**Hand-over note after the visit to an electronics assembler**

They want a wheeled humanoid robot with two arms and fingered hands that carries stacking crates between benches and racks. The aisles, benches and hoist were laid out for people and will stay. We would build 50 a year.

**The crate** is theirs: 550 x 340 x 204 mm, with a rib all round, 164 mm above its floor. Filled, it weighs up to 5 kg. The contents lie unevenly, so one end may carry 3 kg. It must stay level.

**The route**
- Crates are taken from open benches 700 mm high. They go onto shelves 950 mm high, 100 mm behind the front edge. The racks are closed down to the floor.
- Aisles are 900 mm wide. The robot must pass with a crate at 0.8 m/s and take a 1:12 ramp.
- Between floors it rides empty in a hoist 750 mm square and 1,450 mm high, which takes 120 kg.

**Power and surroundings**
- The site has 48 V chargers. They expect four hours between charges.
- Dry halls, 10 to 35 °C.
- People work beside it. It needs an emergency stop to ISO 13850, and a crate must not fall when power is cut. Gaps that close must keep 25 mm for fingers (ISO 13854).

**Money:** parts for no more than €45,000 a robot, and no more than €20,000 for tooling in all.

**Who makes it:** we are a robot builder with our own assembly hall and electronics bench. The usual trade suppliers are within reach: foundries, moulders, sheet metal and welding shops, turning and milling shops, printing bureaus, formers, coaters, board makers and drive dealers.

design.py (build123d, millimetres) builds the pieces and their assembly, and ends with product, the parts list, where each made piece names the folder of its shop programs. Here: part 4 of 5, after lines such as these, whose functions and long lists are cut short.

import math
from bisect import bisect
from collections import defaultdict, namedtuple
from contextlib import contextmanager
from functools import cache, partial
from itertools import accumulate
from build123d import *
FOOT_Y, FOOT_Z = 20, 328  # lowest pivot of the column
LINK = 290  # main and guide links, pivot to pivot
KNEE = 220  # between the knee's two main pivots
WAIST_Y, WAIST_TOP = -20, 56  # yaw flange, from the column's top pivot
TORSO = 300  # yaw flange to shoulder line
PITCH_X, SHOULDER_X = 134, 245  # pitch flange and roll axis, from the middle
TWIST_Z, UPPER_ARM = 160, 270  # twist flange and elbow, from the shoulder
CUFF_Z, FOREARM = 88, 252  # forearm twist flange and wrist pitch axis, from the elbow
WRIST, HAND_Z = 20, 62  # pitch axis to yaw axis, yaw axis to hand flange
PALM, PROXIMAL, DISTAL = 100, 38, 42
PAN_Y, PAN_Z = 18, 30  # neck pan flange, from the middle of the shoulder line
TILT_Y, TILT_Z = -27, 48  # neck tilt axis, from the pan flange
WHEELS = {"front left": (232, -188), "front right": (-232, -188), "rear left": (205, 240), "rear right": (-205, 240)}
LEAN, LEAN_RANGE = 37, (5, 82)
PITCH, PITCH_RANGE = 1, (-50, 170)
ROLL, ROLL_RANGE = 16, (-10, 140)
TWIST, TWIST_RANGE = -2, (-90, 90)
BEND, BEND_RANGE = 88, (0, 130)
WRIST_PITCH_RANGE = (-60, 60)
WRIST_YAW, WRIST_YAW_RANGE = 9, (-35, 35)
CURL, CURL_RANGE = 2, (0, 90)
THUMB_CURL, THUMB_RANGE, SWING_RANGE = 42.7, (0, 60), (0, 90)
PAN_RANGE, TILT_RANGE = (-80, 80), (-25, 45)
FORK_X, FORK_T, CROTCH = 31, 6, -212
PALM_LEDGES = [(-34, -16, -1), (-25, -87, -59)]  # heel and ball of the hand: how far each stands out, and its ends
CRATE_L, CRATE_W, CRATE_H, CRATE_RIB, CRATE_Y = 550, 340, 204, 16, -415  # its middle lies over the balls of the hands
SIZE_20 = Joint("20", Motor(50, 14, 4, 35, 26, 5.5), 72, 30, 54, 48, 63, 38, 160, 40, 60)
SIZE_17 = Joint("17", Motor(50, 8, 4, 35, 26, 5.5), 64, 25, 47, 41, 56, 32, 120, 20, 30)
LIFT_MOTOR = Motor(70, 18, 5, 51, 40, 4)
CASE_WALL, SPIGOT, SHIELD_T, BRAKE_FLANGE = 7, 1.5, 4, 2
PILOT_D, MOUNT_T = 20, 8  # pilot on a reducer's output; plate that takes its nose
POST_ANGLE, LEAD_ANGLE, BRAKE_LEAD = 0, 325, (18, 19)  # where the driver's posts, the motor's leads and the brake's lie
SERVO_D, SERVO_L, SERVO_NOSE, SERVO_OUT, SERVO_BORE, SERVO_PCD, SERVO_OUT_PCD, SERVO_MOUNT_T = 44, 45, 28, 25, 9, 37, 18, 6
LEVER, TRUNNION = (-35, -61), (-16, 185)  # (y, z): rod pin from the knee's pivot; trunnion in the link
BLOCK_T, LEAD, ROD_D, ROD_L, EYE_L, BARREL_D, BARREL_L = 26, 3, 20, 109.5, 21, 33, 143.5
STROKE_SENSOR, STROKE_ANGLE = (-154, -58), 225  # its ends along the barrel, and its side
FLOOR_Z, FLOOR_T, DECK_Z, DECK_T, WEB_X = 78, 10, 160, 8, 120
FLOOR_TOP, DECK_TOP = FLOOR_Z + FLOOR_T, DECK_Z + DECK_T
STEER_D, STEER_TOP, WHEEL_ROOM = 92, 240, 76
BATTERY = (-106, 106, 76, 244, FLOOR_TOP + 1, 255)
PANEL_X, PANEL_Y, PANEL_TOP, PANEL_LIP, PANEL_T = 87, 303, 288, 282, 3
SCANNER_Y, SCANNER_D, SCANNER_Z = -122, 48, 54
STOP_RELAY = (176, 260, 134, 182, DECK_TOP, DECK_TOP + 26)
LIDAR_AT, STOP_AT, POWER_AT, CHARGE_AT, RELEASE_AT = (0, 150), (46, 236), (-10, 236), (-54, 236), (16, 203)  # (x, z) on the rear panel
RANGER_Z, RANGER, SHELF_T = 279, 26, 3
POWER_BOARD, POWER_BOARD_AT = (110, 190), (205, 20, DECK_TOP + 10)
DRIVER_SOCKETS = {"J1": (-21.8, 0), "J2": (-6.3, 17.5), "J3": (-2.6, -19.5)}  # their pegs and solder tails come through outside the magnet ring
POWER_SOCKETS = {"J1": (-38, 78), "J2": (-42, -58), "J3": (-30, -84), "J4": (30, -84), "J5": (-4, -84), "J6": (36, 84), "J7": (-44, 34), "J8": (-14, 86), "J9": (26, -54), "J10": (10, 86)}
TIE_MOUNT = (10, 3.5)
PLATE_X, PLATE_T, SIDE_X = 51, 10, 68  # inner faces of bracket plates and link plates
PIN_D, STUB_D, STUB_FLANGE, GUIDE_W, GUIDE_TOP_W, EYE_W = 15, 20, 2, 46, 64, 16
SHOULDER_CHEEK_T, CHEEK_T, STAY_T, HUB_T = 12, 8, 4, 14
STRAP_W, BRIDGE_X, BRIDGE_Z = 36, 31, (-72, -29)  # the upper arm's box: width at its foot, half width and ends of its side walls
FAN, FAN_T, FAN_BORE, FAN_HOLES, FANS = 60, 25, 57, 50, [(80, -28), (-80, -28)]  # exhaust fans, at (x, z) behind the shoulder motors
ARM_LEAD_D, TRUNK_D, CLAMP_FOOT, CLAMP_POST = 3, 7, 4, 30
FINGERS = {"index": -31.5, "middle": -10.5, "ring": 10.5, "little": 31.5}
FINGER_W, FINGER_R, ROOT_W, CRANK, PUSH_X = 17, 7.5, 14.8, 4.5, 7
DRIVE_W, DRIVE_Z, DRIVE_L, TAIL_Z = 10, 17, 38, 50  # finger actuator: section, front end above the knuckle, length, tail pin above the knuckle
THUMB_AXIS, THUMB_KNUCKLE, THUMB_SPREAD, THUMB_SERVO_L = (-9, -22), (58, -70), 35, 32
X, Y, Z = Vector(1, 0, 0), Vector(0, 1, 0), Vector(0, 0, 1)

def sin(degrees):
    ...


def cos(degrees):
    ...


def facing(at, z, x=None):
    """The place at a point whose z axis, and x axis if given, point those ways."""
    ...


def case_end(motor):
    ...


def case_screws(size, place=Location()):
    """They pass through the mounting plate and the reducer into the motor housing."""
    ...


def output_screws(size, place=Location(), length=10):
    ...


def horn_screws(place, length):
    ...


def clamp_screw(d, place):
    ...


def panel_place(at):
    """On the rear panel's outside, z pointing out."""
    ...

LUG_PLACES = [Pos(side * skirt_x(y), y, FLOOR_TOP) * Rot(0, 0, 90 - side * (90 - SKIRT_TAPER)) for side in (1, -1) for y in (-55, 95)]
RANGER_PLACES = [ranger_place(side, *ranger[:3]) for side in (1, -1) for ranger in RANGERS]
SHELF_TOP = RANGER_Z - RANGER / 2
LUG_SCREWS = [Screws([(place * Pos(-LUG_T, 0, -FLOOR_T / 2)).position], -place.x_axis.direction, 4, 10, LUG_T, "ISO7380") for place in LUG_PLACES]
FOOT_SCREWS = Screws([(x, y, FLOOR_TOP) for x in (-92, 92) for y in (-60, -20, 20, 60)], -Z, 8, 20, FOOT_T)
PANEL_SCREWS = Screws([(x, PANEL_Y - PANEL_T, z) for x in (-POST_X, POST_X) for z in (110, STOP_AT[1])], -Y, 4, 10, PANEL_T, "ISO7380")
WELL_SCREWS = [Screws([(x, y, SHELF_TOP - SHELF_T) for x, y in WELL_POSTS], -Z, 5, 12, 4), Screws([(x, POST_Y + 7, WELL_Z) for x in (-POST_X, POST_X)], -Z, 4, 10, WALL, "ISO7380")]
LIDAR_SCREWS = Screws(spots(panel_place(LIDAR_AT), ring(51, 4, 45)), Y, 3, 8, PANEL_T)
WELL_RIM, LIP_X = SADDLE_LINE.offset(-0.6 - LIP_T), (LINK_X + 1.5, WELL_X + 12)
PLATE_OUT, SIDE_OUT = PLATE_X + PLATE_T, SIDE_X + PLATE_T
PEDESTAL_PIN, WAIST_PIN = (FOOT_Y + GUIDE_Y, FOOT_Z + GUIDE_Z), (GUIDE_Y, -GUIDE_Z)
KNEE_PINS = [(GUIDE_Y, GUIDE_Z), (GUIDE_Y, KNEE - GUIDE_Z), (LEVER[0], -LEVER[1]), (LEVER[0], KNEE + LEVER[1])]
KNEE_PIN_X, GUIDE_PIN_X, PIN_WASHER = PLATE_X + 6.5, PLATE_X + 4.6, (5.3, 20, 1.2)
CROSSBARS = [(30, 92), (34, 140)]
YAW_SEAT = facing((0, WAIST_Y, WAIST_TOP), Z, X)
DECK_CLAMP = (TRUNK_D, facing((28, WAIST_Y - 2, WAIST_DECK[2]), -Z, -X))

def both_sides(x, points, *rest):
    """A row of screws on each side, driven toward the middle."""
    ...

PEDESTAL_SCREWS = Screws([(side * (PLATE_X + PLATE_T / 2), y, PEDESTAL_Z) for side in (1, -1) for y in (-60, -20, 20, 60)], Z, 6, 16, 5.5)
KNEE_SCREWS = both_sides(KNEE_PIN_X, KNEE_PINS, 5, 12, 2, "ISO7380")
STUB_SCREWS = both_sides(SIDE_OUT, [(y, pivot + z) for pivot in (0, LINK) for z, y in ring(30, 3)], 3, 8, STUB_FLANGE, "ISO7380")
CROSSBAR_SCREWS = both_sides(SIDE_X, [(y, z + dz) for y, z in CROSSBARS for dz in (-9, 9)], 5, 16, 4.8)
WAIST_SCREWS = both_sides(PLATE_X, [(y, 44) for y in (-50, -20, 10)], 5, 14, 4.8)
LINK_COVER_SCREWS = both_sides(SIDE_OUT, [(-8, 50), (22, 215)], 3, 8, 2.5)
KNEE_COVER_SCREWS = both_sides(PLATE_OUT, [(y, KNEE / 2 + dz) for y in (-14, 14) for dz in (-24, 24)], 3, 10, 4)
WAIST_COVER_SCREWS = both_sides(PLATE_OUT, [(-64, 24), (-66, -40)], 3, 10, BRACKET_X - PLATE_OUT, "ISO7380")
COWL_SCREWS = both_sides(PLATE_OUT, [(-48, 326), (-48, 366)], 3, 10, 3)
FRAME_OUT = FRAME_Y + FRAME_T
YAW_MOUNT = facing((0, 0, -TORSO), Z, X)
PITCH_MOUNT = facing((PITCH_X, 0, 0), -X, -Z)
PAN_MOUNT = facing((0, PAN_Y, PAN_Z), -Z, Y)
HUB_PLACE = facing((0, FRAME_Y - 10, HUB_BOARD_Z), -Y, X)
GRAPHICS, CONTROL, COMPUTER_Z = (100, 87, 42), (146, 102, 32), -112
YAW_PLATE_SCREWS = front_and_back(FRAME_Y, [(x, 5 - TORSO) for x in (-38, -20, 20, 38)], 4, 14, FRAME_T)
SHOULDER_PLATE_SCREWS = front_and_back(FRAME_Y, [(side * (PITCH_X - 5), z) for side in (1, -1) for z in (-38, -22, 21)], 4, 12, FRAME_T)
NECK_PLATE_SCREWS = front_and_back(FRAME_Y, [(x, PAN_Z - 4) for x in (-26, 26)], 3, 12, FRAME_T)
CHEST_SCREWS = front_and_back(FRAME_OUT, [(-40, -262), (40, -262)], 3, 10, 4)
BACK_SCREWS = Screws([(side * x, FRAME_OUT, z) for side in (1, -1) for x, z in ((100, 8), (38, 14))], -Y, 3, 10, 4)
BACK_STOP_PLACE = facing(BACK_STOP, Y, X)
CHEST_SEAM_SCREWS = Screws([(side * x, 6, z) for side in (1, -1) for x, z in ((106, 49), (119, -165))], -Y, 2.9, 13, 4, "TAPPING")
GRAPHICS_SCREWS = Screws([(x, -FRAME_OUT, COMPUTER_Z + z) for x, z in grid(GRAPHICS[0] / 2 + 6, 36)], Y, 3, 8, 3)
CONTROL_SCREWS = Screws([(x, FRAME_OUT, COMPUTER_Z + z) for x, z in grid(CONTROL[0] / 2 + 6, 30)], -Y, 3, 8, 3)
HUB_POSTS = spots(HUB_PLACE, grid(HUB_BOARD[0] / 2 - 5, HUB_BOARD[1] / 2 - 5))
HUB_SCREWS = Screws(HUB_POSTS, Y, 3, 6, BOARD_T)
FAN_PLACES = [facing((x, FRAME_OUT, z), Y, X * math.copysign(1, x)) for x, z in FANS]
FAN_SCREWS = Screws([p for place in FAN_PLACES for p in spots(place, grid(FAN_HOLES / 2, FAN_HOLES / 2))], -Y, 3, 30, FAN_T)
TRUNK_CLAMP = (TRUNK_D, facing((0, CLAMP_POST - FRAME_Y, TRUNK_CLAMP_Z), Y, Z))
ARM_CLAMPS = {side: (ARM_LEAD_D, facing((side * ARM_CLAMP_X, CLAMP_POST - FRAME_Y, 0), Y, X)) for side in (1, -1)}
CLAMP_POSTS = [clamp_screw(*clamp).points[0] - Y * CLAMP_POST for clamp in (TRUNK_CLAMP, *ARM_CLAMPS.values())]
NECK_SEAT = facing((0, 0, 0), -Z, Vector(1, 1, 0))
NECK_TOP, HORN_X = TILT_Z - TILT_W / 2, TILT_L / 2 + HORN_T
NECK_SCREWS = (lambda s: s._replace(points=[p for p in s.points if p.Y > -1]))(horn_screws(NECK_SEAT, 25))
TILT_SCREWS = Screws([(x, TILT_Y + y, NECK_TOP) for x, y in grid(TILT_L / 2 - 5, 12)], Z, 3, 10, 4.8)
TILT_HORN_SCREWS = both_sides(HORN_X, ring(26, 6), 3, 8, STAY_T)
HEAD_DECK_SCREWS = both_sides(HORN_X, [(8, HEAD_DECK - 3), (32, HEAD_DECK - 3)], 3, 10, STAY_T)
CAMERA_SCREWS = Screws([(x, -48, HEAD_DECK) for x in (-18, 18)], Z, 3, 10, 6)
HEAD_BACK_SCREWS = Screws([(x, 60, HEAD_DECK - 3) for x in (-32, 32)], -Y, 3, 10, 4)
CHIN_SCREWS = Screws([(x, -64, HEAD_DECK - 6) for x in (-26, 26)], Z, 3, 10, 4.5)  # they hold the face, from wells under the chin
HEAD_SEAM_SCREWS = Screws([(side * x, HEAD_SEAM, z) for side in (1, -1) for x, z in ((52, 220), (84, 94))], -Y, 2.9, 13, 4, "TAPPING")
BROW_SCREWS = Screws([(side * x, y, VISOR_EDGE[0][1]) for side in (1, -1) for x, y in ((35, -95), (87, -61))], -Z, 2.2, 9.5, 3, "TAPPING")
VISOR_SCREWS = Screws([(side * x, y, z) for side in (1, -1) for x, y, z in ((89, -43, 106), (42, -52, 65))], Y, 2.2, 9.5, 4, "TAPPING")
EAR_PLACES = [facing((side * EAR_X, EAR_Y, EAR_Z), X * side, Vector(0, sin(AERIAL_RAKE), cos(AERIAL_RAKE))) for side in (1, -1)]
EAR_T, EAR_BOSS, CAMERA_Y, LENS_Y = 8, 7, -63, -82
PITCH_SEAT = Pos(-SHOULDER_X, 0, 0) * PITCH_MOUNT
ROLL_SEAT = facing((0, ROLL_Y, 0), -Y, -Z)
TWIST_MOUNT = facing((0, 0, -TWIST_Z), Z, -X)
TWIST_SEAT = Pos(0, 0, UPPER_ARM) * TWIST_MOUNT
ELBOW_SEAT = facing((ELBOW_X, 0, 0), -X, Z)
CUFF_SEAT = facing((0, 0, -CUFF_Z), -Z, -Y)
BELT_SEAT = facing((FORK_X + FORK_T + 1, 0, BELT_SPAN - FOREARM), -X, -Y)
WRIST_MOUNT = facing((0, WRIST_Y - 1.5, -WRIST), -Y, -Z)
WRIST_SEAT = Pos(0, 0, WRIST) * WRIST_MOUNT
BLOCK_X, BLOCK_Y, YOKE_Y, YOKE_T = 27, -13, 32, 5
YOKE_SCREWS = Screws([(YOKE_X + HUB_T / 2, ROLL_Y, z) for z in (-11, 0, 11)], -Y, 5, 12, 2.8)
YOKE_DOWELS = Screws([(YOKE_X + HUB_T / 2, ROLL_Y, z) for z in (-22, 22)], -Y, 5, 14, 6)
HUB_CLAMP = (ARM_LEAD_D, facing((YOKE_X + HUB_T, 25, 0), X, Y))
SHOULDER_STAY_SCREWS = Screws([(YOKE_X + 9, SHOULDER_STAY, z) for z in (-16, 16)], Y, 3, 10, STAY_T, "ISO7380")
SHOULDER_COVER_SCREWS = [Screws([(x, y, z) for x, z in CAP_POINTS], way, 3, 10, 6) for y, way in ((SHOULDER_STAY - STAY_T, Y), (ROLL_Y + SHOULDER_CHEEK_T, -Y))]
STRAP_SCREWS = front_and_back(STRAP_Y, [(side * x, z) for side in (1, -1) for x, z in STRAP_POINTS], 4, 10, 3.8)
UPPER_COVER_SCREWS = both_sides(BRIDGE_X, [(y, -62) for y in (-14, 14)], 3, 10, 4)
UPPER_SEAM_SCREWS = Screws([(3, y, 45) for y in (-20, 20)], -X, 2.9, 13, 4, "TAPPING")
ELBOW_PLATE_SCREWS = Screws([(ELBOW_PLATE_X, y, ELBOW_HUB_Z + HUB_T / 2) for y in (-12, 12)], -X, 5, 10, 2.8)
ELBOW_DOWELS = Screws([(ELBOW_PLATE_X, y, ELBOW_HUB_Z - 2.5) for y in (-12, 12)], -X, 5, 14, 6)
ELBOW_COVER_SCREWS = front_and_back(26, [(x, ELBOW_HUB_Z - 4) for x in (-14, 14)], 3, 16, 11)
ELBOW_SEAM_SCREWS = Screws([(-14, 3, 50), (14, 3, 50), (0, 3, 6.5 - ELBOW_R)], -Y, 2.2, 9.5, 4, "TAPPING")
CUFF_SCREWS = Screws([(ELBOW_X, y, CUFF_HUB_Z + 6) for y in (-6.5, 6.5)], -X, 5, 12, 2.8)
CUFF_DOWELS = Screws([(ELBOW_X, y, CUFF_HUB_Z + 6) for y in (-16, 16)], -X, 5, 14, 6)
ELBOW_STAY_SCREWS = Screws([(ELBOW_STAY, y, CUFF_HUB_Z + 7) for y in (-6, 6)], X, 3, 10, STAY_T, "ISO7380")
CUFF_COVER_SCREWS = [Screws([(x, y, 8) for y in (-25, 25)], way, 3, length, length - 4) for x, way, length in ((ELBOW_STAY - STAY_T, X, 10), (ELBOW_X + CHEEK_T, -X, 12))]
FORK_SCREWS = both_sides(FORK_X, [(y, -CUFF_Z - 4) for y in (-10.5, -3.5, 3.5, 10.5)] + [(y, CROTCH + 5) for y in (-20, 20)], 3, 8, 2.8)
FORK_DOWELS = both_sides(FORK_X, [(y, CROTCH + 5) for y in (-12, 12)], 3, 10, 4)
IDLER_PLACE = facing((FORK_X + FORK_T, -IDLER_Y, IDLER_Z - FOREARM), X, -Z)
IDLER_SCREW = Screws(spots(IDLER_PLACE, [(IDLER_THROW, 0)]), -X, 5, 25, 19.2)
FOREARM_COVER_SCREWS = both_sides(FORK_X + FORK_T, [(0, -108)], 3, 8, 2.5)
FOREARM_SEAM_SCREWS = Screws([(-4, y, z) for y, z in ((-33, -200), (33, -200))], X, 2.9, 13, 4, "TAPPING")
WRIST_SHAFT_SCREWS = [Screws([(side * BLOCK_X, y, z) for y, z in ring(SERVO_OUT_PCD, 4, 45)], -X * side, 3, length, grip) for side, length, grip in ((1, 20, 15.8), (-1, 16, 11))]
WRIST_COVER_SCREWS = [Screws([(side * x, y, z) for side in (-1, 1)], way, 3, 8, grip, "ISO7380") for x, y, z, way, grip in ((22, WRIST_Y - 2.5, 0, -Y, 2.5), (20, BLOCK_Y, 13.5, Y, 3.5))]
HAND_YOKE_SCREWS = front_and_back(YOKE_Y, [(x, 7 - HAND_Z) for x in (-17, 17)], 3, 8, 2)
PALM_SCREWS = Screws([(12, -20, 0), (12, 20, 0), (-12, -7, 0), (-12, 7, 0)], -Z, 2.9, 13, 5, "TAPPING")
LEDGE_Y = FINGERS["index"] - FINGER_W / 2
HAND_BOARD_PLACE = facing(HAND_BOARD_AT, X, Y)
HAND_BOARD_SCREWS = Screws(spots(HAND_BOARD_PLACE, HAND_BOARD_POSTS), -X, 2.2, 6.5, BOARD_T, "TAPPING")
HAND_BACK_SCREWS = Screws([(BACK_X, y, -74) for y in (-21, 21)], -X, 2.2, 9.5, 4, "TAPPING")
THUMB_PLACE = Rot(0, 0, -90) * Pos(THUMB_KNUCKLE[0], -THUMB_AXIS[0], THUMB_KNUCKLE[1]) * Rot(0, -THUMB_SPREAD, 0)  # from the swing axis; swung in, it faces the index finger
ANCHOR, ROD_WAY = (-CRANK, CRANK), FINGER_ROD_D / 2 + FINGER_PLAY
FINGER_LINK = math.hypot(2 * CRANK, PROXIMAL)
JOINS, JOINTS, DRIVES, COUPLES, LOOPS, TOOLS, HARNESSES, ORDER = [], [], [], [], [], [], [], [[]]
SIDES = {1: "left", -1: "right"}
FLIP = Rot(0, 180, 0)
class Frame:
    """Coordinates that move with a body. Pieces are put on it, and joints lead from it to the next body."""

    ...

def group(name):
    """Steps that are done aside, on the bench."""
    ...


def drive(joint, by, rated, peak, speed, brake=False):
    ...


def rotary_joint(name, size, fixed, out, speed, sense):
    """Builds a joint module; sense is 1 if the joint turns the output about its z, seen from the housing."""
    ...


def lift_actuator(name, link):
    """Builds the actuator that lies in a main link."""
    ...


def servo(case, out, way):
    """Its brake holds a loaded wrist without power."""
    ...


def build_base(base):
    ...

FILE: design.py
def close_base(base):
    wire_panel(base)
    with group("well") as tub:
        well = base.put("Column well")
        for side in SIDES:
            base.put("Well lip", Z, WELL_RIM.location * Pos(side * sum(LIP_X) / 2, 0, 0), glue=well)
    base.fit(tub, Y, 360)
    base.screw(*WELL_SCREWS)
    with group("rear panel") as panel:
        base.put("Rear panel")
        base.put("Lidar", Y, panel_place(LIDAR_AT))
        base.screw(LIDAR_SCREWS)
        for control, at in (("Stop button", STOP_AT), ("Power button", POWER_AT), ("Release button", RELEASE_AT), ("Charge socket", CHARGE_AT)):
            base.put(control, Y, panel_place(at))
            base.put("Panel nut", -Y, panel_place(at) * Pos(0, 0, -PANEL_T - 4))
    base.fit(panel, Y, 130)
    base.screw(PANEL_SCREWS)
    with group("base cover") as built:
        shell = base.put("Base cover")
        for place in LUG_PLACES:
            (base * place).put("Cover lug", -X, glue=shell)
    base.fit(built, None, path=[[0, 0, 230], [0, -480, 0]])
    base.screw(*LUG_SCREWS)
    base.put("Pedestal cowl", (0, -1, 0.08), travel=120)
    base.screw(*COWL_SCREWS)


def build_column(base):
    """It is built lying on the bench. Every pivot slides together, and is held by screws."""
    lower = (base * Pos(0, FOOT_Y, FOOT_Z)).joint("lower lift", "lower link", -X, LEAN, LEAN_RANGE)
    knee = (lower * Pos(0, 0, LINK)).joint("lower knee pivot", "knee", X, LEAN, LEAN_RANGE)
    upper = (knee * Pos(0, 0, KNEE)).joint("upper lift", "upper link", X, LEAN, LEAN_RANGE)
    waist = (upper * Pos(0, 0, LINK)).joint("waist pivot", "waist", -X, LEAN, LEAN_RANGE)
    links = {"lower": lower * Pos(0, 0, LINK) * FLIP, "upper": upper}
    guides = {"lower": (knee * Pos(0, *KNEE_PINS[0]) * FLIP).joint("lower guide pivot", "lower guide", X, LEAN, LEAN_RANGE), "upper": (knee * Pos(0, *KNEE_PINS[1])).joint("upper guide pivot", "upper guide", X, LEAN, LEAN_RANGE)}
    for stage, far, pin in (("lower", base, KNEE_PINS[2]), ("upper", waist, KNEE_PINS[3])):
        LOOPS.append({"between": [stage + " guide", far.body], "at": guides[stage].at(0, 0, LINK), "axis": [1, 0, 0]})
        LOOPS.append({"between": [stage + " lift rod", "knee"], "at": knee.at(0, *pin), "axis": [1, 0, 0]})
    actuators = {}

    def pivot_bearing(frame, side, y, z, stage, plate):
        frame.bearing("6804", facing((side * (PLATE_OUT - 7), y, z), X * side), links[stage].body, plate)

    def spacers(frame, name, width, points, side, way):
        frame.put_all(name, way, [facing((side * (width / 2 + 0.05), y, z), X * side) for y, z in points], 120)

    def knee_plate(side):
        frame = knee if side > 0 else knee * Pos(0, 0, KNEE) * FLIP
        with group(f"knee {SIDES[side]}") as cheek:
            plate = frame.put("Knee plate")
            for z, stage in zip((0, KNEE), ("lower", "upper")[::side]):
                pivot_bearing(frame, 1, 0, z, stage, plate)
        frame.fit(cheek, X)

    def bracket(frame, name, stage, pivot, pin, spacer, width):
        """The two plates at a stage's far end, on the pin of its guide link."""
        frame.put("Guide pin", X, facing((0, *pin), X), 140)
        for side, hand in SIDES.items():
            spacers(frame, spacer, width, [pin], side, X * side)
            with group(f"{name.lower()} {hand}") as cheek:
                pivot_bearing(frame, side, *pivot, stage, frame.put(f"{name} plate {hand}"))
            frame.fit(cheek, X * side, 150)
            frame.put("Pin washer", X * side, facing((side * GUIDE_PIN_X, *pin), X * side))
            frame.screw(both_sides(GUIDE_PIN_X, [pin], 5, 12, PIN_WASHER[2], "ISO7380")[side < 0])

    def main_link(stage):
        link = links[stage]
        for side in SIDES:
            with group(f"{stage} link side {'AB'[side < 0]}") as frame:
                plate = link.put(f"Link plate {'AB'[side < 0]}")
                link.dowel(10, 20, (side * SIDE_X, *TRUNNION), X * side, press=plate)
                if side > 0:
                    link.put_all("Crossbar", -X, [Pos(0, y, z) for y, z in CROSSBARS])
                    link.screw(CROSSBAR_SCREWS[0])
            link.fit(frame, X * side, 170)
            link.put_all("Pivot stub", X * side, [facing((side * SIDE_OUT, 0, z), X * side, Z) for z in (0, LINK)])
            link.screw(STUB_SCREWS[side < 0])
        link.screw(CROSSBAR_SCREWS[1])

    with group("column") as built:
        knee_plate(1)
        knee.put_all("Knee pin", -X, [facing((0, y, z), X) for y, z in KNEE_PINS])
        knee.screw(KNEE_SCREWS[0])
        spacers(knee, "Guide spacer", GUIDE_W, KNEE_PINS[:2], 1, -X)
        spacers(knee, "Eye spacer", EYE_W, KNEE_PINS[2:], 1, -X)
        for stage, far, width in (("lower", base, GUIDE_W), ("upper", waist, GUIDE_TOP_W)):
            with group(stage + " guide") as guide:
                bar = guides[stage].put(f"{stage.title()} guide link")
                for z, wide, body in ((0, GUIDE_W, "knee"), (LINK, width, far.body)):
                    for end in SIDES:
                        guides[stage].bearing("6902", facing((end * (wide / 2 - 7), 0, z), X * end), body, bar)
            knee.fit(guide, -X, 130)
            actuators[stage] = lift_actuator(stage + " lift", links[stage])
            knee.fit(actuators[stage].group, -X, 150)
        spacers(knee, "Guide spacer", GUIDE_W, KNEE_PINS[:2], -1, -X)
        spacers(knee, "Eye spacer", EYE_W, KNEE_PINS[2:], -1, -X)
        knee_plate(-1)
        knee.screw(KNEE_SCREWS[1])
        bracket(base, "Pedestal", "lower", (FOOT_Y, FOOT_Z), PEDESTAL_PIN, "Guide spacer", GUIDE_W)
        base.put("Pedestal foot", -Z)
        base.screw(PEDESTAL_SCREWS)
        main_link("lower")
        bracket(waist, "Waist", "upper", (0, 0), WAIST_PIN, "Waist spacer", GUIDE_TOP_W)
        main_link("upper")
    base.fit(built, Z, 250)
    base.screw(FOOT_SCREWS)
    return links, knee, waist, actuators


def build_torso(waist):
    torso = (waist * Pos(0, WAIST_Y, WAIST_TOP)).joint("waist yaw", "torso", Z, 0, TWIST_RANGE) * Pos(0, 0, TORSO)
    neck = (torso * Pos(0, PAN_Y, PAN_Z)).joint("neck pan", "neck", Z, 0, PAN_RANGE)
    shoulders, modules = {}, {}
    with group("torso") as built:
        torso.put("Yaw plate")
        modules["waist"] = rotary_joint("waist yaw", SIZE_20, torso * YAW_MOUNT, waist * YAW_SEAT, 90, -1)
        torso.fit(modules["waist"].group, Z)
        torso.screw(case_screws(SIZE_20, YAW_MOUNT))
        waist.put("Waist deck", -Z)
        waist.screw(output_screws(SIZE_20, YAW_SEAT, 16))
        hold = clamp(waist, *DECK_CLAMP)
        torso.put("Torso back plate", Y)
        torso.put_all("Board post", -Y, [facing(p + Y * 10, -Y) for p in HUB_POSTS])
        torso.put("Hub board", -Y, HUB_PLACE)
        torso.screw(HUB_SCREWS)
        for side, hand in SIDES.items():
            flank = torso * Rot(0, 0, 90 - 90 * side)
            shoulders[side] = (flank * Pos(SHOULDER_X, 0, 0)).joint(hand + " shoulder pitch", hand + " shoulder", -X * side, PITCH, PITCH_RANGE)
            with group(hand + " flank") as mounted:
                flank.put("Shoulder plate")
                modules[side] = rotary_joint(hand + " shoulder pitch", SIZE_20, flank * PITCH_MOUNT, shoulders[side] * PITCH_SEAT, 180, side)
                flank.fit(modules[side].group, -X)
                flank.screw(case_screws(SIZE_20, PITCH_MOUNT))
            torso.fit(mounted, -Y, 110)
        with group("neck pan") as mounted:
            torso.put("Neck plate")
            drive("neck pan", pan := servo(torso * PAN_MOUNT, neck * NECK_SEAT, Z), 5, 10, 180, True)
        torso.fit(mounted, -Y, 110)
        torso.screw(YAW_PLATE_SCREWS[1], SHOULDER_PLATE_SCREWS[1], NECK_PLATE_SCREWS[1])
    torso.fit(built, Z)
    waist.screw(*WAIST_SCREWS)
    return torso, neck, shoulders, modules, pan[0], hold


def close_torso(torso):
    """Gives the torso's hold on the trunk."""
    with group("torso front") as front:
        torso.put("Torso front plate")
        torso.put_all("Clamp post", Y, [facing(p, Y) for p in CLAMP_POSTS])
        hold = clamp(torso, *TRUNK_CLAMP)
    torso.fit(front, -Y)
    torso.screw(YAW_PLATE_SCREWS[0], SHOULDER_PLATE_SCREWS[0], NECK_PLATE_SCREWS[0])
    torso.put_all("Fan", Y, FAN_PLACES)
    torso.screw(FAN_SCREWS)
    return hold


def build_head(torso, neck, pan):
    mount = neck * Pos(0, TILT_Y, TILT_Z)
    head = mount.joint("neck tilt", "head", X, 0, TILT_RANGE)
    with group("neck") as built:
        neck.put("Neck post")
        neck.fit(tilt := [mount.set("Tilt servo case"), head.set("Tilt servo horns")], Z)
        neck.screw(TILT_SCREWS)
    neck.fit(built, Z)
    neck.screw(NECK_SCREWS)
    drive("neck tilt", tilt, 3, 5, 180)
    for side in SIDES:
        head.put("Head bracket", X * side, Pos(0 if side > 0 else -2 * HORN_X - STAY_T, 0, 0))
    head.screw(*TILT_HORN_SCREWS)
    with group("camera") as built:
        head.put("Head deck")
        head.put("Stereo camera")
        head.screw(CAMERA_SCREWS)
    head.fit(built, Z)
    head.screw(*HEAD_DECK_SCREWS)
    with group("head back") as built:
        head.put("Head back")
        for place in EAR_PLACES:
            ear = head * place
            ear.put("Ear")
            ear.put("Aerial")
            ear.put("Aerial nut", -Z, Pos(0, 0, -EAR_BOSS - 3), 15)
    head.fit(built, Y, 150)
    head.screw(HEAD_BACK_SCREWS)
    wire_head(torso, neck, head, pan, tilt[0])
    with group("face") as built:
        head.put("Head front")
        head.put("Visor", (0, -1, -0.3))
        head.screw(BROW_SCREWS, VISOR_SCREWS)
    head.fit(built, -Y, 130)
    head.screw(HEAD_SEAM_SCREWS, CHIN_SCREWS)


def finger_angles(curl):
    """The crossed link's slope and the middle joint's bend, in degrees."""
    jx, jz = -PROXIMAL * sin(curl) - ANCHOR[0], -PROXIMAL * cos(curl) - ANCHOR[1]
    span, crank = math.hypot(jx, jz), math.hypot(CRANK, CRANK)
    slope = math.atan2(jz, jx) + math.acos((span**2 + FINGER_LINK**2 - crank**2) / (2 * span * FINGER_LINK))
    return math.degrees(slope), 45 - curl - math.degrees(math.atan2(FINGER_LINK * math.sin(slope) - jz, FINGER_LINK * math.cos(slope) - jx))


def finger_stroke(curl):
    """How far the actuator swings on its tail pin, and its length from pin to pin."""
    x, z = PUSH_X * (cos(curl) + sin(curl) - 1), TAIL_Z - PUSH_X * (cos(curl) - sin(curl))
    return math.degrees(math.atan2(x, z)), math.hypot(x, z)


def build_finger(name, knuckle, curl, limits, way_in, **more):
    (slope, bend), ends, (swing, length) = finger_angles(curl), [finger_angles(v) for v in limits], finger_stroke(curl)
    case = (knuckle * Pos(PUSH_X, 0, TAIL_Z)).joint(name + " tail pin", name + " actuator", -Y, swing, (-0.1, 3.5))
    rod = case.joint(name + " rod", name + " rod", -Z, length, [finger_stroke(v)[1] for v in limits], "slide")
    first = knuckle.joint(name, name + " proximal", Y, curl, limits, **more)
    second = (first * Pos(0, 0, -PROXIMAL)).joint(name + " middle joint", name + " distal", Y, bend, [end[1] for end in ends])
    link = (knuckle * Pos(ANCHOR[0], 0, ANCHOR[1])).joint(name + " link", name + " link", -Y, slope % -360, [end[0] % -360 for end in ends])
    with group(name) as finger:
        tip = second.put("Distal phalanx")
        second.put("Finger pad", -X, glue=tip)
        link.put("Finger link", -X, Rot(90, 0, 0))
        second.dowel(2, 8, (CRANK, 0, CRANK), Y, glue=tip)
        root = first.put("Proximal phalanx", (-0.2 - curl / 400, 0, 1))  # slid over the link, along its slant
        first.dowel(3, 16, (0, 0, -PROXIMAL), Y, glue=root)
        case.fit(actuator := [case.set("Finger actuator case"), rod.set("Finger actuator rod")], Z)
        first.dowel(3, 14, (PUSH_X, 0, PUSH_X), Y, glue=root)
    knuckle.fit(finger, way_in, 80)
    LOOPS.append({"between": [link.body, second.body], "at": second.at(CRANK, 0, CRANK), "axis": knuckle.way(Y)})
    LOOPS.append({"between": [rod.body, first.body], "at": rod.at(0, 0, 0), "axis": knuckle.way(Y)})
    drive(name, actuator, 0.7, 1, 120)
    return actuator[0], case


def build_hand(side, yoke):
    hand, palm = SIDES[side], yoke * Pos(0, 0, -HAND_Z)
    axis = palm * Pos(THUMB_AXIS[0], side * THUMB_AXIS[1], 0)
    thumb = axis.joint(hand + " thumb swing", hand + " thumb base", -Z * side, 0, SWING_RANGE)
    leads = {}
    with group(hand + " hand") as built:
        body = palm.put(f"Palm {hand}")
        board = palm.put("Hand board", X, HAND_BOARD_PLACE)
        palm.screw(HAND_BOARD_SCREWS)
        for finger, y in FINGERS.items():
            leads[finger] = build_finger(f"{hand} {finger} finger", palm * Pos(0, side * y, -PALM), CURL, CURL_RANGE, X)
        for name, (x, z) in (("Knuckle pin", (0, 0)), ("Knuckle pin", (PUSH_X, TAIL_Z)), ("Anchor pin", ANCHOR)):
            palm.put(name, Y * side, facing((x, -42, z - PALM), Y), 100, glue=body)
        with group(hand + " thumb base") as digit:
            root = thumb.put(f"Thumb base {hand}")
            knuckle = thumb * Rot(0, 0, 90 - 90 * side) * THUMB_PLACE * Pos(0, (1 - side) * THUMB_AXIS[0], 0)
            leads["thumb"] = build_finger(hand + " thumb", knuckle, THUMB_CURL, THUMB_RANGE, -Z, after={hand + " thumb swing": SWING_RANGE[1]})  # unswung, it closes on the index finger's side
            knuckle.dowel(3, 20, (0, 0, 0), Y, glue=root)
            knuckle.dowel(3, 20, (PUSH_X, 0, TAIL_Z), Y, glue=root)
            knuckle.dowel(2, 20, (ANCHOR[0], 0, ANCHOR[1]), Y, glue=root)
        palm.fit(digit, -Y * side)
        palm.fit(swing := [axis.set("Thumb servo case"), thumb.set("Thumb servo shaft")], Z)
        JOINS.append([swing[1], root, "glue"])
        wire_hand(side, palm, board, leads, swing[0])
        yoke.put("Hand flange")
        palm.screw(PALM_SCREWS)
    drive(hand + " thumb swing", swing, 0.5, 1, 120)
    TOOLS.append({"on": body, "at": palm.at(-20, LEDGE_Y, PALM_LEDGES[1][1] + 2), "payload_kg": 3})  # under the crate's middle
    return built, board


def build_forearm(side, cuff, forearm, wrist, yoke, on):
    hand = SIDES[side]
    wheel = (forearm * BELT_SEAT).joint(hand + " wrist pulley", hand + " wrist pulley", -Z * side)
    wrist.put("Wrist block")
    drive(hand + " wrist yaw", flex := servo(wrist * WRIST_MOUNT, yoke * WRIST_SEAT, Z), 5, 10, 240, True)
    for end, name in ((1, "outer"), (-1, "inner")):
        shaft = wrist.put("Wrist shaft", X * end, facing((end * BLOCK_X, 0, 0), X * end, Y))
        with group(f"{hand} fork {name}") as prong:
            on[name] = forearm.put(f"Fork plate {name}")
            JOINS.append([forearm.bearing("6705", facing((end * (FORK_X + 4), 0, -FOREARM), -X * end), wrist.body, on[name]), shaft, "press"])
            if end > 0:
                drive(hand + " wrist pitch", belted := servo(forearm * BELT_SEAT, wheel, Z), 7.2, 11, 160, True)  # the belt gears 1.5 to 1, and the servo's current limit keeps it taut; a 6 kg crate asks 5.5 N m
                with group(hand + " forearm ring") as mounted:
                    forearm.put("Forearm ring")
                    drive(hand + " forearm twist", turn := servo(forearm * CUFF_SEAT, cuff * CUFF_SEAT, Z), 5, 10, 240, True)
                forearm.fit(mounted, -X)
                with group(hand + " fork bridge") as pinned:
                    bridge = forearm.put("Fork bridge")
                    for row in FORK_DOWELS:
                        forearm.dowels(row, bridge)
                forearm.fit(pinned, -X, 80)
                forearm.screw(FORK_SCREWS[0])
        forearm.fit(prong, X * end, 90)
    forearm.screw(FORK_SCREWS[1])
    pulleys = [wrist.put("Wrist pulley", X, facing((BELT_SEAT.position.X, 0, 0), X, Y)), wheel.put("Servo pulley", -Z, FLIP)]
    wrist.screw(*WRIST_SHAFT_SCREWS)
    wheel.screw(horn_screws(Location(), 10))
    forearm.fit([belt := forearm.set("Wrist belt", facing((BELT_SEAT.position.X, 0, -FOREARM), X, Z))], None, in_place="wound")  # without the idler it is 24 mm slack
    roller = (forearm * IDLER_PLACE).joint(hand + " belt idler", hand + " belt idler", Z * side)
    forearm.fit(idler := [forearm.set("Idler hub", IDLER_PLACE), roller.set("Idler roller")], X)
    forearm.screw(IDLER_SCREW)
    COUPLES.append({"follows": hand + " belt idler", "drive": hand + " wrist pitch", "between": [idler[1], pulleys[0]], "belt": belt, "crossed": True})
    wrist.put("Cable liner", -X, facing((-17, 0, 0), -X), glue=shaft)
    COUPLES.append({"follows": hand + " wrist pulley", "drive": hand + " wrist pitch", "between": pulleys[::-1], "belt": belt})
    on["cuff hub"] = cuff.put("Cuff hub")
    cuff.dowels(CUFF_DOWELS, on["cuff hub"])
    cuff.screw(horn_screws(CUFF_SEAT, 25))
    return turn[0], belted[0], flex[0]

def build_arm(side, torso, shoulder, pitch):
    hand, about = SIDES[side], Rot(0, 0, 90 - 90 * side)
    upper = shoulder.joint(hand + " shoulder roll", hand + " upper arm", -Y, ROLL, ROLL_RANGE)
    elbow = (upper * Pos(0, 0, -TWIST_Z)).joint(hand + " upper arm twist", hand + " elbow link", Z * side, TWIST, TWIST_RANGE) * Pos(0, 0, TWIST_Z - UPPER_ARM) * about
    cuff = elbow.joint(hand + " elbow", hand + " cuff", -X, BEND, BEND_RANGE)
    ux, uy, uz = (cuff.way(axis)[2] for axis in (X, Y, Z))  # forearm twist and wrist pitch keep the hand upright
    forearm = (cuff * Pos(0, 0, -CUFF_Z)).joint(hand + " forearm twist", hand + " forearm", Z * side, side * math.degrees(math.atan2(ux, -uy)), TWIST_RANGE) * Pos(0, 0, CUFF_Z) * about
    level = -math.degrees(math.asin(uz))
    wrist = (forearm * Pos(0, 0, -FOREARM)).joint(hand + " wrist pitch", hand + " wrist", X * side, level, WRIST_PITCH_RANGE)
    yoke = (wrist * Pos(0, 0, -WRIST)).joint(hand + " wrist yaw", hand + " hand", Y, WRIST_YAW, WRIST_YAW_RANGE)
    palm, on = yoke * Pos(0, 0, -HAND_Z), {}
    with group(hand + " arm") as arm:
        upper.put("Upper arm plate")
        roll = rotary_joint(hand + " shoulder roll", SIZE_20, upper * ROLL_SEAT, shoulder * ROLL_SEAT, 180, -1)
        upper.fit(roll.group, -Y)
        upper.screw(case_screws(SIZE_20, ROLL_SEAT))
        with group(hand + " twist ring") as mounted:
            upper.put("Twist ring")
            twist = rotary_joint(hand + " upper arm twist", SIZE_17, upper * TWIST_MOUNT, elbow * TWIST_SEAT, 180, side)
            upper.fit(twist.group, Z)
            upper.screw(case_screws(SIZE_17, TWIST_MOUNT))
        upper.fit(mounted, -Y)
        upper.put("Upper arm bridge", X)
        with group(hand + " inner bridge") as mounted:
            on["bridge tie"] = tie(upper, upper.put("Upper arm bridge", Z, Rot(0, 0, 180)), (MOUNT_T - BRIDGE_X, -24, -62), X, -Z, 4.6)
        upper.fit(mounted, -Y)
        upper.screw(STRAP_SCREWS[1])
        shoulder.put("Shoulder cheek", Y)
        shoulder.screw(output_screws(SIZE_20, ROLL_SEAT))
        on["elbow hub"] = elbow.put("Elbow hub", -Z)
        elbow.dowels(ELBOW_DOWELS, on["elbow hub"])
        elbow.screw(output_screws(SIZE_17, TWIST_SEAT, 20))
        with group(hand + " elbow") as built:
            on["elbow plate"] = elbow.put("Elbow plate")
            bend = rotary_joint(hand + " elbow", SIZE_17, elbow * ELBOW_SEAT, cuff * ELBOW_SEAT, 180, 1)
            elbow.fit(bend.group, -X)
            elbow.screw(case_screws(SIZE_17, ELBOW_SEAT))
            cuff.put("Elbow cheek", X)
            cuff.screw(output_screws(SIZE_17, ELBOW_SEAT))
        elbow.fit(built, X, 110)
        elbow.screw(ELBOW_PLATE_SCREWS)
        wire_upper_arm(hand, upper, elbow, roll, twist, bend, on)
        upper.put("Upper arm strap", -Y)
        upper.screw(STRAP_SCREWS[0])
        cover(elbow, "Elbow cover rear", "Elbow cover front", Y, *ELBOW_COVER_SCREWS, ELBOW_SEAM_SCREWS)
        with group(hand + " forearm") as built:
            servos = build_forearm(side, cuff, forearm, wrist, yoke, on)
        cuff.fit(built, -X, 120)
        cuff.screw(CUFF_SCREWS)
        built, board = build_hand(side, yoke)
        yoke.fit(built, -Z)
        wire_forearm(hand, cuff, forearm, wrist, yoke, bend, servos, board, on)
        palm.put("Hand back", X)
        palm.screw(HAND_BACK_SCREWS)
        cover(wrist, "Wrist cover A", "Wrist cover B", Y, *WRIST_COVER_SCREWS)
        cover(yoke, "Hand cheek driven", "Hand cheek idle", Y, horn_screws(WRIST_SEAT, 10), *HAND_YOKE_SCREWS)
        cover(upper, "Upper arm cover A", "Upper arm cover B", X, *UPPER_COVER_SCREWS, UPPER_SEAM_SCREWS)
        cuff.put("Elbow stay", -X)
        cuff.screw(ELBOW_STAY_SCREWS)
        cover(cuff, "Cuff cover A", "Cuff cover B", X, *CUFF_COVER_SCREWS)
        cover(forearm, "Forearm cover outer", "Forearm cover inner", X, *FOREARM_COVER_SCREWS, FOREARM_SEAM_SCREWS)
    hub = shoulder.put("Shoulder hub", X)
    shoulder.dowels(YOKE_DOWELS, hub)
    shoulder.screw(output_screws(SIZE_20, PITCH_SEAT, 30))
    holds = clamp(torso, *ARM_CLAMPS[side]), clamp(shoulder, *HUB_CLAMP)
    shoulder.fit(arm, Y, 120)
    shoulder.screw(YOKE_SCREWS)
    wire_shoulder(side, torso, shoulder, holds, pitch, roll)
    shoulder.put("Shoulder stay", -Y)
    shoulder.screw(SHOULDER_STAY_SCREWS)
    cover(shoulder, "Shoulder cover A", "Shoulder cover B", Y, *SHOULDER_COVER_SCREWS)
    return palm


def cover(frame, first, second, way, *screws):
    frame.put(first, way, travel=100)
    frame.put(second, -way, travel=100)
    frame.screw(*screws)


def build_robot():
    base = Frame("base")
    build_base(base)
    links, knee, waist, actuators = build_column(base)
    torso, neck, shoulders, modules, pan, hold = build_torso(waist)
    torso.put("Control computer", Y)
    torso.screw(CONTROL_SCREWS)
    wire_column(base, links, knee, waist, torso, actuators, modules["waist"], hold, close_torso(torso))
    torso.put("Graphics computer", -Y)
    torso.screw(GRAPHICS_SCREWS)
    wire_torso(torso, modules, pan)
    build_head(torso, neck, pan)
    knee.put("Knee cap", Y, travel=120)
    for side, place in zip(SIDES, (Location(), Pos(0, 0, KNEE) * FLIP)):
        knee.fit([knee.set("Knee cheek", place)], None, path=[[side * 1.5, 0, 0], [0, -120, 0]])
    knee.screw(*KNEE_COVER_SCREWS)
    waist.put("Waist cover", -Y, travel=180)
    waist.screw(*WAIST_COVER_SCREWS)
    for link in links.values():
        cover(link, "Link cover A", "Link cover B", X, *LINK_COVER_SCREWS)
    close_base(base)
    palms = {side: build_arm(side, torso, shoulders[side], modules[side]) for side in SIDES}
    with group("back") as built:
        torso.put("Back shell")
        button = torso.put("Stop button", Y, BACK_STOP_PLACE)
        torso.put("Panel nut", -Y, BACK_STOP_PLACE * Pos(0, 0, -9))
    torso.fit(built, Y, 120)
    wire_back_stop(torso, button)
    torso.put("Chest shell", -Y, travel=100)
    torso.screw(*CHEST_SCREWS, BACK_SCREWS, CHEST_SEAM_SCREWS)
    rib = palms[1].at(0, LEDGE_Y, 0)[2]
    # The crate's rib lies on heel, ball and index finger of each hand, under the thumbs, and the finger pads press its ends; it is listed on the left hand alone
    Frame(palms[1].body, Pos(0, CRATE_Y, rib)).joint("crate", "crate", -Y, 0, (0, 250), "slide", loose=True).put("Crate", -Y, travel=300)


# ================================================================ Wiring
# Rails; blade fuses on the power board unless said otherwise
#   +BATT        battery, 48 V 20 A; the power button wakes its management, the charge socket feeds it
#   +DRIVES      +BATT behind two DC relays in series (200 V, 20 A), 18 A; precharged through 4.7 ohm to within 1.3 V, with the 12.5 W of its 25 units' logic running
#   +48V_RELEASE +BATT, fused 3 A, through the release button; makes 24 V 5 A, which a diode feeds into +DRIVES
#   +48V_LEFT, +48V_RIGHT  7.5 A an arm, on thin-wall wire: AWG18 from the hub to the shoulder pitch, AWG20 (8.8 A) from the hub to the roll and on to the elbow.
#                Shoulder pitch and elbow at rated torque and full speed take 6 A with the brakes; the controller holds an arm to 7.5 A
#   +48V_WRIST   from the elbow's driver to the wrist servos and the hand, fused there 2 A slow for its JST PH plugs (100 V, 2 A); it leaves the driver by one too, so it can't be swapped with the Micro-Fit feed
#   +48V_WAIST   5 A; the neck branches from it on the hub, fused 2 A slow. Lift bus and each wheel unit 5 A
#   +48V_BRAKE   on each driver, fused 0.75 A, and chopped to 24 V for the coil
#   +48V_LOGIC   +BATT, fused 3 A; makes 12 V 2 A for lidar, scanner, range sensors, stop relay and coils, and on the hub 12 V 5 A for each computer; the two fans share the control computer's, fused 1 A
#   +8V          on each hand board, 5 A, fused 1 A slow for each actuator's lead
# Loads
#   lift, waist, shoulder, twist and elbow motors: 5 A peak, each from its driver board (100 V bridges) by its motor leads; brakes from the same board by their brake leads;
#       chips on that board read the rotor's magnet ring and a rotary joint's optical output disc; a lift's absolute stroke sensor has its own lead to it
#   forearm, wrist and neck servos, wheel units: drivers, encoders and brakes inside; on the arm, neck and wheel buses
#   finger actuators and thumb servo: 0.8 A peak, from the hand board by their own leads
#   lidar: 12 V by the rear panel harness, Ethernet by one screened cable along the trunk; range sensors and floor scanner: sensor harness; camera and aerials: coax to the graphics computer
# Stop
#   Two channels run from the stop relay through the button on the base and the one on the back (TEST, LINK, LOOP); the relay also listens to a radio stop.
#   On a stop it takes the supply from both relays' coils at once (STOP1, STOP2), with no computer or bus in the way (IEC 60204-1 category 0). Within 50 ms the drives' rail is under 35 V,
#   where a comparator on each driver shuts the upper half of its bridge; the windings are shorted and all brakes drop. The fingers' screws lock, so the load stays held.
#   While the release button on the rear panel is held, 24 V stand on the dead rail: enough for the drivers' logic and brakes, but their bridges stay shut, and the bought servos and wheels stay off.
#   Arms and waist can then be pushed away against their shorted windings; after 3 s the lifts let go too, and the column sinks slowly
BUS, SENSOR_BUS, PHASES = ("+48V", "GND", "CANH", "CANL"), ("+12V", "GND", "CANH", "CANL"), ("U", "V", "W")
WRIST_BUS, BRAKE_NETS, STROKE_NETS = ("+48V_WRIST", *BUS[1:]), ("+48V_BRAKE", "BRAKE"), ("+3V3", "GND", "STROKE")
BACK_STOP_NETS = ("LINK1", "LOOP1", "LINK2", "LOOP2")
TRUNK = ("+48V_LEFT", "GND", "+48V_RIGHT", "GND", "+48V_WAIST", "GND", "+48V_LOGIC", "GND", *BACK_STOP_NETS, *BUS[2:])
PANEL_NETS = ("+12V", "GND", "TEST1", "LINK1", "TEST2", "LINK2", "+48V_BUTTON", "+48V_RELEASE")
STOP_RELAY_NETS = (*SENSOR_BUS, "TEST1", "LOOP1", "TEST2", "LOOP2", "STOP1", "STOP2")
GRAPHICS_NETS, FAN_NETS = ("+12V_GPU", "GND"), ("+12V_FAN", "GND")
CONTROL_NETS = ("+12V_CPU", "GND", *[line + limb for limb in ("", "_LEFT", "_RIGHT", "_NECK") for line in BUS[2:]])
SIGNALS = [f"AWG26 silicone {colour}" for colour in 2 * ("yellow", "green", "white", "blue")]
SENSOR_WIRES = [(f"AWG26 flex {colour}", 0.1) for colour in ("red", "black", "yellow", "green")]  # 0.97 across, for JST GH
STOP_WIRES = 4 * [("AWG26 PTFE orange", 0.02)]
FREE_LENGTHS = {  # from hold to hold, by the end of the harness's name
    "battery": [110], "front left wheel": [160], "front right wheel": [120, 285, 190], "rear left wheel": [175], "rear right wheel": [90, 315, 240],
    "sensors": [190, 115, 110, 110, 90, 120, 90, 195, 210], "stop relay": [105], "rear panel": [175, 215, 175, 160], "charge and wake": [90, 85, 125], "lift motor": [43], "brake": [20], "motor": [31],
    "stroke sensor": [60, 95], "trunk": [235, 235, 50, 195, 80, 195, 50, 220, 130, 200, 140, 220, 220, 165, 210], "lower lift": [90, 275, 120], "upper lift": [180, 50, 185, 80, 185, 50, 180],
    "waist": [85], "neck pan": [100], "control computer": [85], "graphics computer": [140], "computer link": [165], "back stop": [110], "neck tilt": [150],
    "head": [195, 115, 45, 45, 45, 95, 155, 130], "shoulder": [100, 115, 180, 200], "fan": [145], "upper arm": [78, 55], "elbow": [145, 120], "forearm twist": [176, 115], "wrist pitch": [60], "wrist yaw": [60, 115], "hand": [95],
    "index": [55], "middle": [55], "ring": [55], "little": [55], "left thumb": [85], "right thumb": [120], "thumb swing": [85],
}


def bus_nets(limb):
    return ("+48V_" + limb, "GND", *(line + ("_" + limb) * (limb != "WAIST") for line in BUS[2:]))


def branch_nets(number):
    return (f"+48V_J{number}", *BUS[1:])


def finger_nets(number):
    return (f"+8V_J{number}", "GND", f"COMMAND{number}", f"POSITION{number}")


def supply(gauge, amps, signals=2, insulation=None):
    """Sizes and currents of a red and a black wire, and of the signal wires beside them. From AWG20 up only thin walls fit a Micro-Fit's 1.85 mm crimp."""
    insulation = insulation or ("PTFE" if gauge <= 20 else "silicone")
    return [(f"AWG{gauge} {insulation} {colour}", amps) for colour in ("red", "black")] + [(size, 0.05) for size in SIGNALS[:signals]]


def wires(start, finish, nets, sizes, first_pin=1, far_nets=None):
    return [[net if net == far else f"{net}>{far}", f"{start}.{first_pin + k}", f"{finish}.{k + 1}", *size] for k, (net, far, size) in enumerate(zip(nets, far_nets or nets, sizes))]


def ethernet(start, finish):
    cores = zip(("TXP", "TXN", "RXP", "RXN"), ("yellow", "orange", "white", "blue"))
    return {"kind": "2x2x0.08 screened twisted-pair robot cable", "d": 3, "from": start, "to": finish, "cores": [[net, str(pin), str(pin), colour, 0.02] for pin, (net, colour) in enumerate(cores, 1)]}


def can_pair(start, finish, pin, far_pin, nets=BUS[2:], thin=False):
    cores = [[net if net == far else f"{net}>{far}", str(pin + k), str(far_pin + k), colour, 0.05] for k, (net, far, colour) in enumerate(zip(nets, BUS[2:], ("yellow", "green")))]
    return {"kind": f"2x{0.08 if thin else 0.14} twisted-pair robot cable", "d": 1.6 if thin else 2.2, "from": start, "to": finish, "cores": cores}


def socket(board, ref, **more):
    return {"board": board, "ref": ref, **more}


def bus_socket(module, ref, **more):
    """A driver's two bus sockets lie flat, and open toward its +x."""
    return socket(module.driver, ref, out=module.board.way(X), **more)


def outlet(frame, copy, by, at, out, row, **more):
    return {"on": copy, "by": by, "at": frame.at(*at), "out": frame.way(out), "row": frame.way(row), **more}


def servo_socket(frame, case, inner, **more):
    return outlet(frame, case, "JST PH 4", (-11 if inner else -20, 0, SERVO_L + 4), X if inner else -X, Y, keyed="by label", **more)


def tie(frame, onto, at, up, along, bundle=3.4):
    """Sticks a mount on a face, and gives the hold of a tie through it."""
    mount = frame.put("Tie mount", up, facing(at, up, along), 8, glue=onto)
    return {"tie": mount, "at": frame.at(*(Vector(at) + up * (TIE_MOUNT[1] + bundle / 2 + 0.1))), "along": frame.way(along)}


def clamp(frame, d, place):
    """Screws a clamp on, and gives its hold."""
    seated = frame * place
    copy = seated.put(f"Cable clamp {d}", Y, travel=12)
    frame.screw(clamp_screw(d, place))
    return {"by": copy, "at": seated.at(0, 0, CLAMP_FOOT + d / 2), "along": seated.way(X)}


def led(frame, *points):
    return [frame.at(*point) for point in points]


def through(module):
    """From a joint's inner socket down its cable tube."""
    return [*led(module.board, (-2.6, 0, 2.8), (0, 0, -6)), *led(module.out, (0, 0, 20), (0, 0, 0))]


def harness(name, ends, runs, cover=None, bare=(), **conductors):
    """Lays a harness after the last step. Runs list names of ends, holds, and the points between them; bare ones have no cover."""
    holds, lengths, laid = [], iter(next((lengths for key, lengths in FREE_LENGTHS.items() if name.endswith(key)), ())), []
    for run in (*runs, *bare):
        via = []
        for stop in run:
            if isinstance(stop, dict) and stop not in holds:
                holds.append(stop)
            via.append(f"hold {holds.index(stop) + 1}" if isinstance(stop, dict) else stop)
            if not isinstance(stop, list) and stop is not run[-1]:
                via.append(next(lengths, 0))
        laid.append({"via": via, "cover": cover} if cover and run in runs else via)
    HARNESSES.append({"name": name, "after": ORDER[-1][-1]["put"][-1], "ends": ends, "holds": {f"hold {k}": hold for k, hold in enumerate(holds, 1)}, "runs": laid, **conductors})


def lead(name, start, way, finish, nets, sizes, far_nets=None, cover=None):
    """From plug to plug. In a braid CAN is a twisted-pair cable; a bare lead that carries it is twisted as a whole."""
    single = wires("a", "b", nets, sizes, far_nets=far_nets)
    conductors = {"wires": single[:2], "cables": [can_pair("a", "b", 3, 3)]} if cover else {"wires": single}
    harness(name, {"a": start, "b": finish}, [["a", *way, "b"]], cover or "twisted" * any(net.startswith("CAN") for net in nets), **conductors)


def wire_motor(name, motor, case, board, driver, stator, brake):
    leads = outlet(case * Rot(0, 0, LEAD_ANGLE), stator, "lead", (motor.d / 2 + 3, 0, case_end(motor) + 4), Z, Y, pitch=2)
    lead(name + " motor", socket(driver, "J3"), led(board, (19.5, DRIVER_SOCKETS["J3"][1] + 1.5, 1)), leads, PHASES, [(f"AWG22 silicone {colour}", 3) for colour in ("red", "white", "black")])
    leads = outlet(board, brake, "lead", (*BRAKE_LEAD, -12), Z, Y, pitch=1.25)
    lead(name + " brake", socket(driver, "J4"), led(board, (14, 23, -4)), leads, BRAKE_NETS, 2 * [("AWG28 silicone blue", 0.35)])


def wire_stroke_sensor(name, side, sensor, housing, driver):
    r = LIFT_MOTOR.d / 2 + CASE_WALL
    tape = {"by": "tape", "on": housing, "at": side.at(r + 1.4, 0, 18), "along": side.way(-Z)}
    leads = outlet(side, sensor, "lead", (19.5, 0, STROKE_SENSOR[1]), Z, Y, pitch=1.25)
    lead(name + " stroke sensor", socket(driver, "J5"), [tape, side.at(r + 4, 0, -BLOCK_T - 2)], leads, STROKE_NETS, [(f"AWG28 silicone {colour}", 0.02) for colour in ("red", "black", "white")])


def wire_base(base):
    power, decks = "Power board-1", {side: f"Deck {hand}-1" for side, hand in SIDES.items()}

    def crossing(y):
        return [tie(base, decks[side], (side * (WEB_X + 16), y, DECK_TOP), Z, -X, 4.8) for side in SIDES]

    pack = outlet(base, "Battery-1", "XT60", (BATTERY[1], 150, 242), X, Z)
    lead("battery", socket(power, "J1"), led(base, (162, 118, 244), (145, 145, 244)), pack, ("GND", "+BATT"), supply(12, 20, 0)[::-1])
    for k, (corner, (x, y)) in enumerate(WHEELS.items()):
        (u, v), inward = POWER_SOCKETS[f"J{k + 4}"], y - math.copysign(24, y)
        u, v, over = u + POWER_BOARD_AT[0], v + POWER_BOARD_AT[1], (-104 if y < 0 else 84)
        way = led(base, ((u + x) / 2, (v + inward) / 2, 266)) if x > 0 else [base.at(u + 4, (v + over) / 2, 212), base.at(WEB_X + 40, over, 192 if y > 0 else 178), *crossing(over), *led(base, (-180, over, 200), (x + 12, (over + inward) / 2, 266))]
        unit = outlet(base, f"Steering actuator-{k + 1}", "Micro-Fit 2x2", (x, inward, STEER_TOP), Z, X)
        lead(corner + " wheel", socket(power, f"J{k + 4}", keyed="by label"), way, unit, branch_nets(k + 4), supply(20, 2.5), cover="braid")

    shelf = [tie(base, "Sensor shelf-1", (x, -214, SHELF_TOP), Z, -X, 3.8) for x in (105, 0, -105)]
    fork = {"at": base.at(190, -150, RANGER_Z + 4), "along": base.way(-Y)}
    ends = {f"range {k + 1}": outlet(base * place, f"Range sensor-{k + 1}", "JST GH 4", (0, 18, 0), Y, X) for k, place in enumerate(RANGER_PLACES)}
    runs = [[start, (base * place).at(0, 44, 2), end] for start, place, end in zip((fork, fork, shelf[-1], shelf[-1]), RANGER_PLACES, ends)]
    ends["scanner"] = outlet(base, "Floor scanner-1", "JST GH 4", (0, SCANNER_Y - 10, FLOOR_TOP + 24), Z, X)
    runs.append([shelf[1], *led(base, (-24, -192, 262), (-8, -150, 190)), "scanner"])
    harness("sensors", {"board": socket(power, "J9"), **ends}, [["board", base.at(212, -62, 262), fork, *shelf], *runs], "twisted",
            wires=[wire for k, end in enumerate(ends) for wire in wires("board", end, SENSOR_BUS, SENSOR_WIRES, 4 * k + 1)])
    unit = outlet(base, "Stop relay-1", "Micro-Fit 2x5", (sum(STOP_RELAY[:2]) / 2 - 8, STOP_RELAY[2] + 20, STOP_RELAY[5]), Z, X)
    lead("stop relay", socket(power, "J10"), [base.at(212, 130, 238)], unit, STOP_RELAY_NETS, supply(24, 0.5, 8))


def wire_panel(base):
    """It is plugged in while it is held off its posts."""
    rear = tie(base, "Deck left-1", (WEB_X + 20, 238, DECK_TOP), Z, Y, 3.8)
    ends = {"board": socket("Power board-1", "J8"), "lidar": outlet(base * panel_place(LIDAR_AT), "Lidar-1", "JST PH 2", (0, -4, 0), -Z, X), "stop": outlet(base * panel_place(STOP_AT), "Stop button-1", "lead", (0, 0, -34), -Z, Y, pitch=2)}
    ends["release"] = outlet(base * panel_place(RELEASE_AT), "Release button-1", "lead", (0, 0, -34), -Z, Y, pitch=3)
    branches = [[rear, *led(base, (120, 262, 178), (78, 258, 172), (20, 268, 160)), "lidar"], [rear, *led(base, (120, 262, 200), (70, 254, 230)), "stop"], [rear, *led(base, (120, 262, 190), (60, 256, RELEASE_AT[1])), "release"]]
    harness("rear panel", ends, [["board", *led(base, (172, 130, 218), (150, 180, 196)), rear], *branches],
            wires=wires("board", "lidar", PANEL_NETS[:2], supply(24, 0.7, 0)) + wires("board", "stop", PANEL_NETS[2:6], STOP_WIRES, 3) + wires("board", "release", PANEL_NETS[6:], 2 * [("AWG22 PTFE brown", 2)], 7))

    fork = tie(base, "Battery-1", (-88, BATTERY[3], POWER_AT[1]), Y, X, 4.4)
    ends = {"pack": outlet(base, "Battery-1", "Mini-Fit 2x2", (BATTERY[0], 205, POWER_AT[1]), -X, Z)}
    ends |= {end: outlet(base * panel_place(at), copy, "lead", (0, 0, -34), -Z, Y, pitch=3) for end, copy, at in (("charge", "Charge socket-1", CHARGE_AT), ("button", "Power button-1", POWER_AT))}
    harness("charge and wake", ends, [["pack", base.at(-134, 230, POWER_AT[1]), fork], [fork, "charge"], [fork, base.at(-35, 251, POWER_AT[1] - 6), "button"]],
            wires=wires("pack", "charge", ("+CHARGE", "GND"), supply(18, 8, 0)) + wires("pack", "button", ("WAKE", "WAKE_RETURN"), 2 * [("AWG26 silicone violet", 0.01)], 3))


def wire_column(base, links, knee, waist, torso, actuators, yaw, top, fork):
    """The trunk climbs the left side and the lift bus the right, past the pivots' axes."""
    middle = sum(LEAN_RANGE) / 2

    def climb(side, bundle):
        x = side * (PLATE_X - TIE_MOUNT[1] - 3)
        bars = [tie(links[stage], f"Crossbar-{number}", (x * (1 if stage == "upper" else -1), y - 6, z), -Y, Z if stage == "upper" else -Z, bundle)
                for stage, number, (y, z) in (("lower", 2, CROSSBARS[1]), ("lower", 1, CROSSBARS[0]), ("upper", 3, CROSSBARS[0]), ("upper", 4, CROSSBARS[1]))]
        plates = [tie(knee, f"Knee plate-{1 + (side < 0)}", (side * PLATE_X, 14, KNEE / 2 + z), -X * side, (0, -z / 90, 1), bundle) for z in (-36, 36)]
        foot = tie(base, f"Pedestal plate {SIDES[side]}-1", (side * PLATE_X, FOOT_Y - 58 * sin(middle), FOOT_Z - 58 * cos(middle)), -X * side, (0, sin(middle), cos(middle)), bundle)
        return foot, [*bars[:2], knee.at(x, 0, 0), *plates, knee.at(x, 0, KNEE), *bars[2:]], x

    foot, way, x = climb(1, 7.6)
    along_deck = [tie(base, "Deck left-1", (WEB_X - 4, y, DECK_TOP), Z, -Y, 3) for y in (108, -24)]
    behind = tie(base, "Battery-1", (60, BATTERY[3], DECK_TOP + 18), Y, X, 3)
    ends = {"power": socket("Power board-1", "J2"), "hub": socket("Hub board-1", "J1", fitted_in_place=True), "lidar": outlet(base * panel_place(LIDAR_AT), "Lidar-1", "JST GH 4", (0, 5, 0), -Z, X),
            "computer": outlet(torso, "Control computer-1", "JST GH 4", (0, FRAME_OUT + 12, COMPUTER_Z - CONTROL[1] / 2), -Z, X, fitted_in_place=True)}
    runs = [["power", *led(base, (120, -70, 236), (66, -90, 230), (x, -60, 246)), foot, base.at(x, FOOT_Y, FOOT_Z), *way, waist.at(x, 0, 0), top],
            ["lidar", base.at(10, 262, 160), behind, *led(base, (112, 244, 186), (120, 190, 184)), *along_deck, *led(base, (90, -84, 200), (x, -72, 230)), foot]]
    bare = [[top, waist.at(3, WAIST_Y, 42), *through(yaw)[:0:-1], fork],  # loose, in half of the waist's bore, it twists along 175 mm of the axis: 510 degrees a metre
            [fork, *led(torso, (14, -8, -114), (27, -4, -140), (22, 6, -182), (8, 20, -192)), "hub"], [fork, *led(torso, (-18, -4, -108), (-38, 0, -135), (-30, 16, -184), (-12, 44, -200)), "computer"]]
    sizes = 2 * supply(18, 4, 0, "PTFE") + 2 * supply(22, 1.6, 0, "PTFE") + STOP_WIRES
    harness("trunk", ends, runs, "braid", bare, wires=wires("power", "hub", TRUNK, sizes), cables=[can_pair("power", "hub", len(TRUNK) - 1, len(TRUNK) - 1), ethernet("lidar", "computer")])
    foot, way, x = climb(-1, 4.8)
    deck = tie(base, "Deck left-1", (WEB_X + 2, -88, DECK_TOP), Z, -X, 4.8)
    feed = [base.at(160, -76, 210), deck, *led(base, (0, -100, 195), (x, -60, 246)), foot, base.at(x, FOOT_Y - 6, FOOT_Z - 10)]
    lead("lower lift", socket("Power board-1", "J3", keyed="by label"), feed, bus_socket(actuators["lower"], "J2"), branch_nets(3), supply(20, 3), BUS, "braid")
    way = [*led(actuators["lower"].board, (22, 0, 9), (44, 14, -10)), *way, actuators["upper"].board.at(42, -22, -10)]
    lead("upper lift", bus_socket(actuators["lower"], "J1"), way + [actuators["upper"].board.at(22, -4, 9)], bus_socket(actuators["upper"], "J1"), BUS, supply(20, 1.5), cover="braid")


def wire_torso(torso, modules, pan):
    hub = partial(socket, "Hub board-1", keyed="by label")
    for k, ((side, hand), place) in enumerate(zip(SIDES.items(), FAN_PLACES), 1):
        leads = outlet(torso * place, f"Fan-{k}", "lead", (-FAN / 2, side * 10, FAN_T - 6), -X, Y, pitch=1.5)
        lead(hand + " fan", hub(f"J{8 + k}"), led(torso, (side * 50, 6, -84), (side * 34, 14, -48), (side * 35, 46, -40)), leads, FAN_NETS, supply(26, 0.25, 0))
    lead("waist", hub("J4"), [torso.at(32, 20, -200)], bus_socket(modules["waist"], "J2"), bus_nets("WAIST"), supply(22, 1), BUS)
    lead("neck pan", hub("J5"), led(torso, (14, 0, -52), (3, -20, -32)), servo_socket(torso * PAN_MOUNT, pan, False), bus_nets("NECK"), supply(26, 0.5))
    unit = outlet(torso, "Control computer-1", "Micro-Fit 2x5", (-18, FRAME_OUT + 12, COMPUTER_Z + CONTROL[1] / 2), Z, X)
    lead("control computer", hub("J6"), led(torso, (-18, 27, -50), (-18, 44, -34)), unit, CONTROL_NETS, supply(20, 2.1, 8))
    unit = outlet(torso, "Graphics computer-1", "Micro-Fit 2x1", (24, -FRAME_OUT - 16, COMPUTER_Z + GRAPHICS[1] / 2), Z, X)
    lead("graphics computer", hub("J7"), led(torso, (14, -22, -90), (24, -46, -40)), unit, GRAPHICS_NETS, supply(20, 3.4, 0))
    ends = {end: outlet(torso, end.title() + " computer-1", "JST GH 4", (-32, side * (FRAME_OUT + 12), COMPUTER_Z - size[1] / 2), -Z, X, keyed="by label") for end, side, size in (("graphics", -1, GRAPHICS), ("control", 1, CONTROL))}
    harness("computer link", ends, [["graphics", *led(torso, (-32, -40, -192), (-32, 40, -194)), "control"]], cables=[ethernet("graphics", "control")])


def wire_back_stop(torso, button):
    leads = outlet(torso * BACK_STOP_PLACE, button, "lead", (0, 0, -34), -Z, X, pitch=2)
    lead("back stop", socket("Hub board-1", "J8", keyed="by label"), led(torso, (8, 32, -44), (24, 52, -28)), leads, BACK_STOP_NETS, STOP_WIRES)
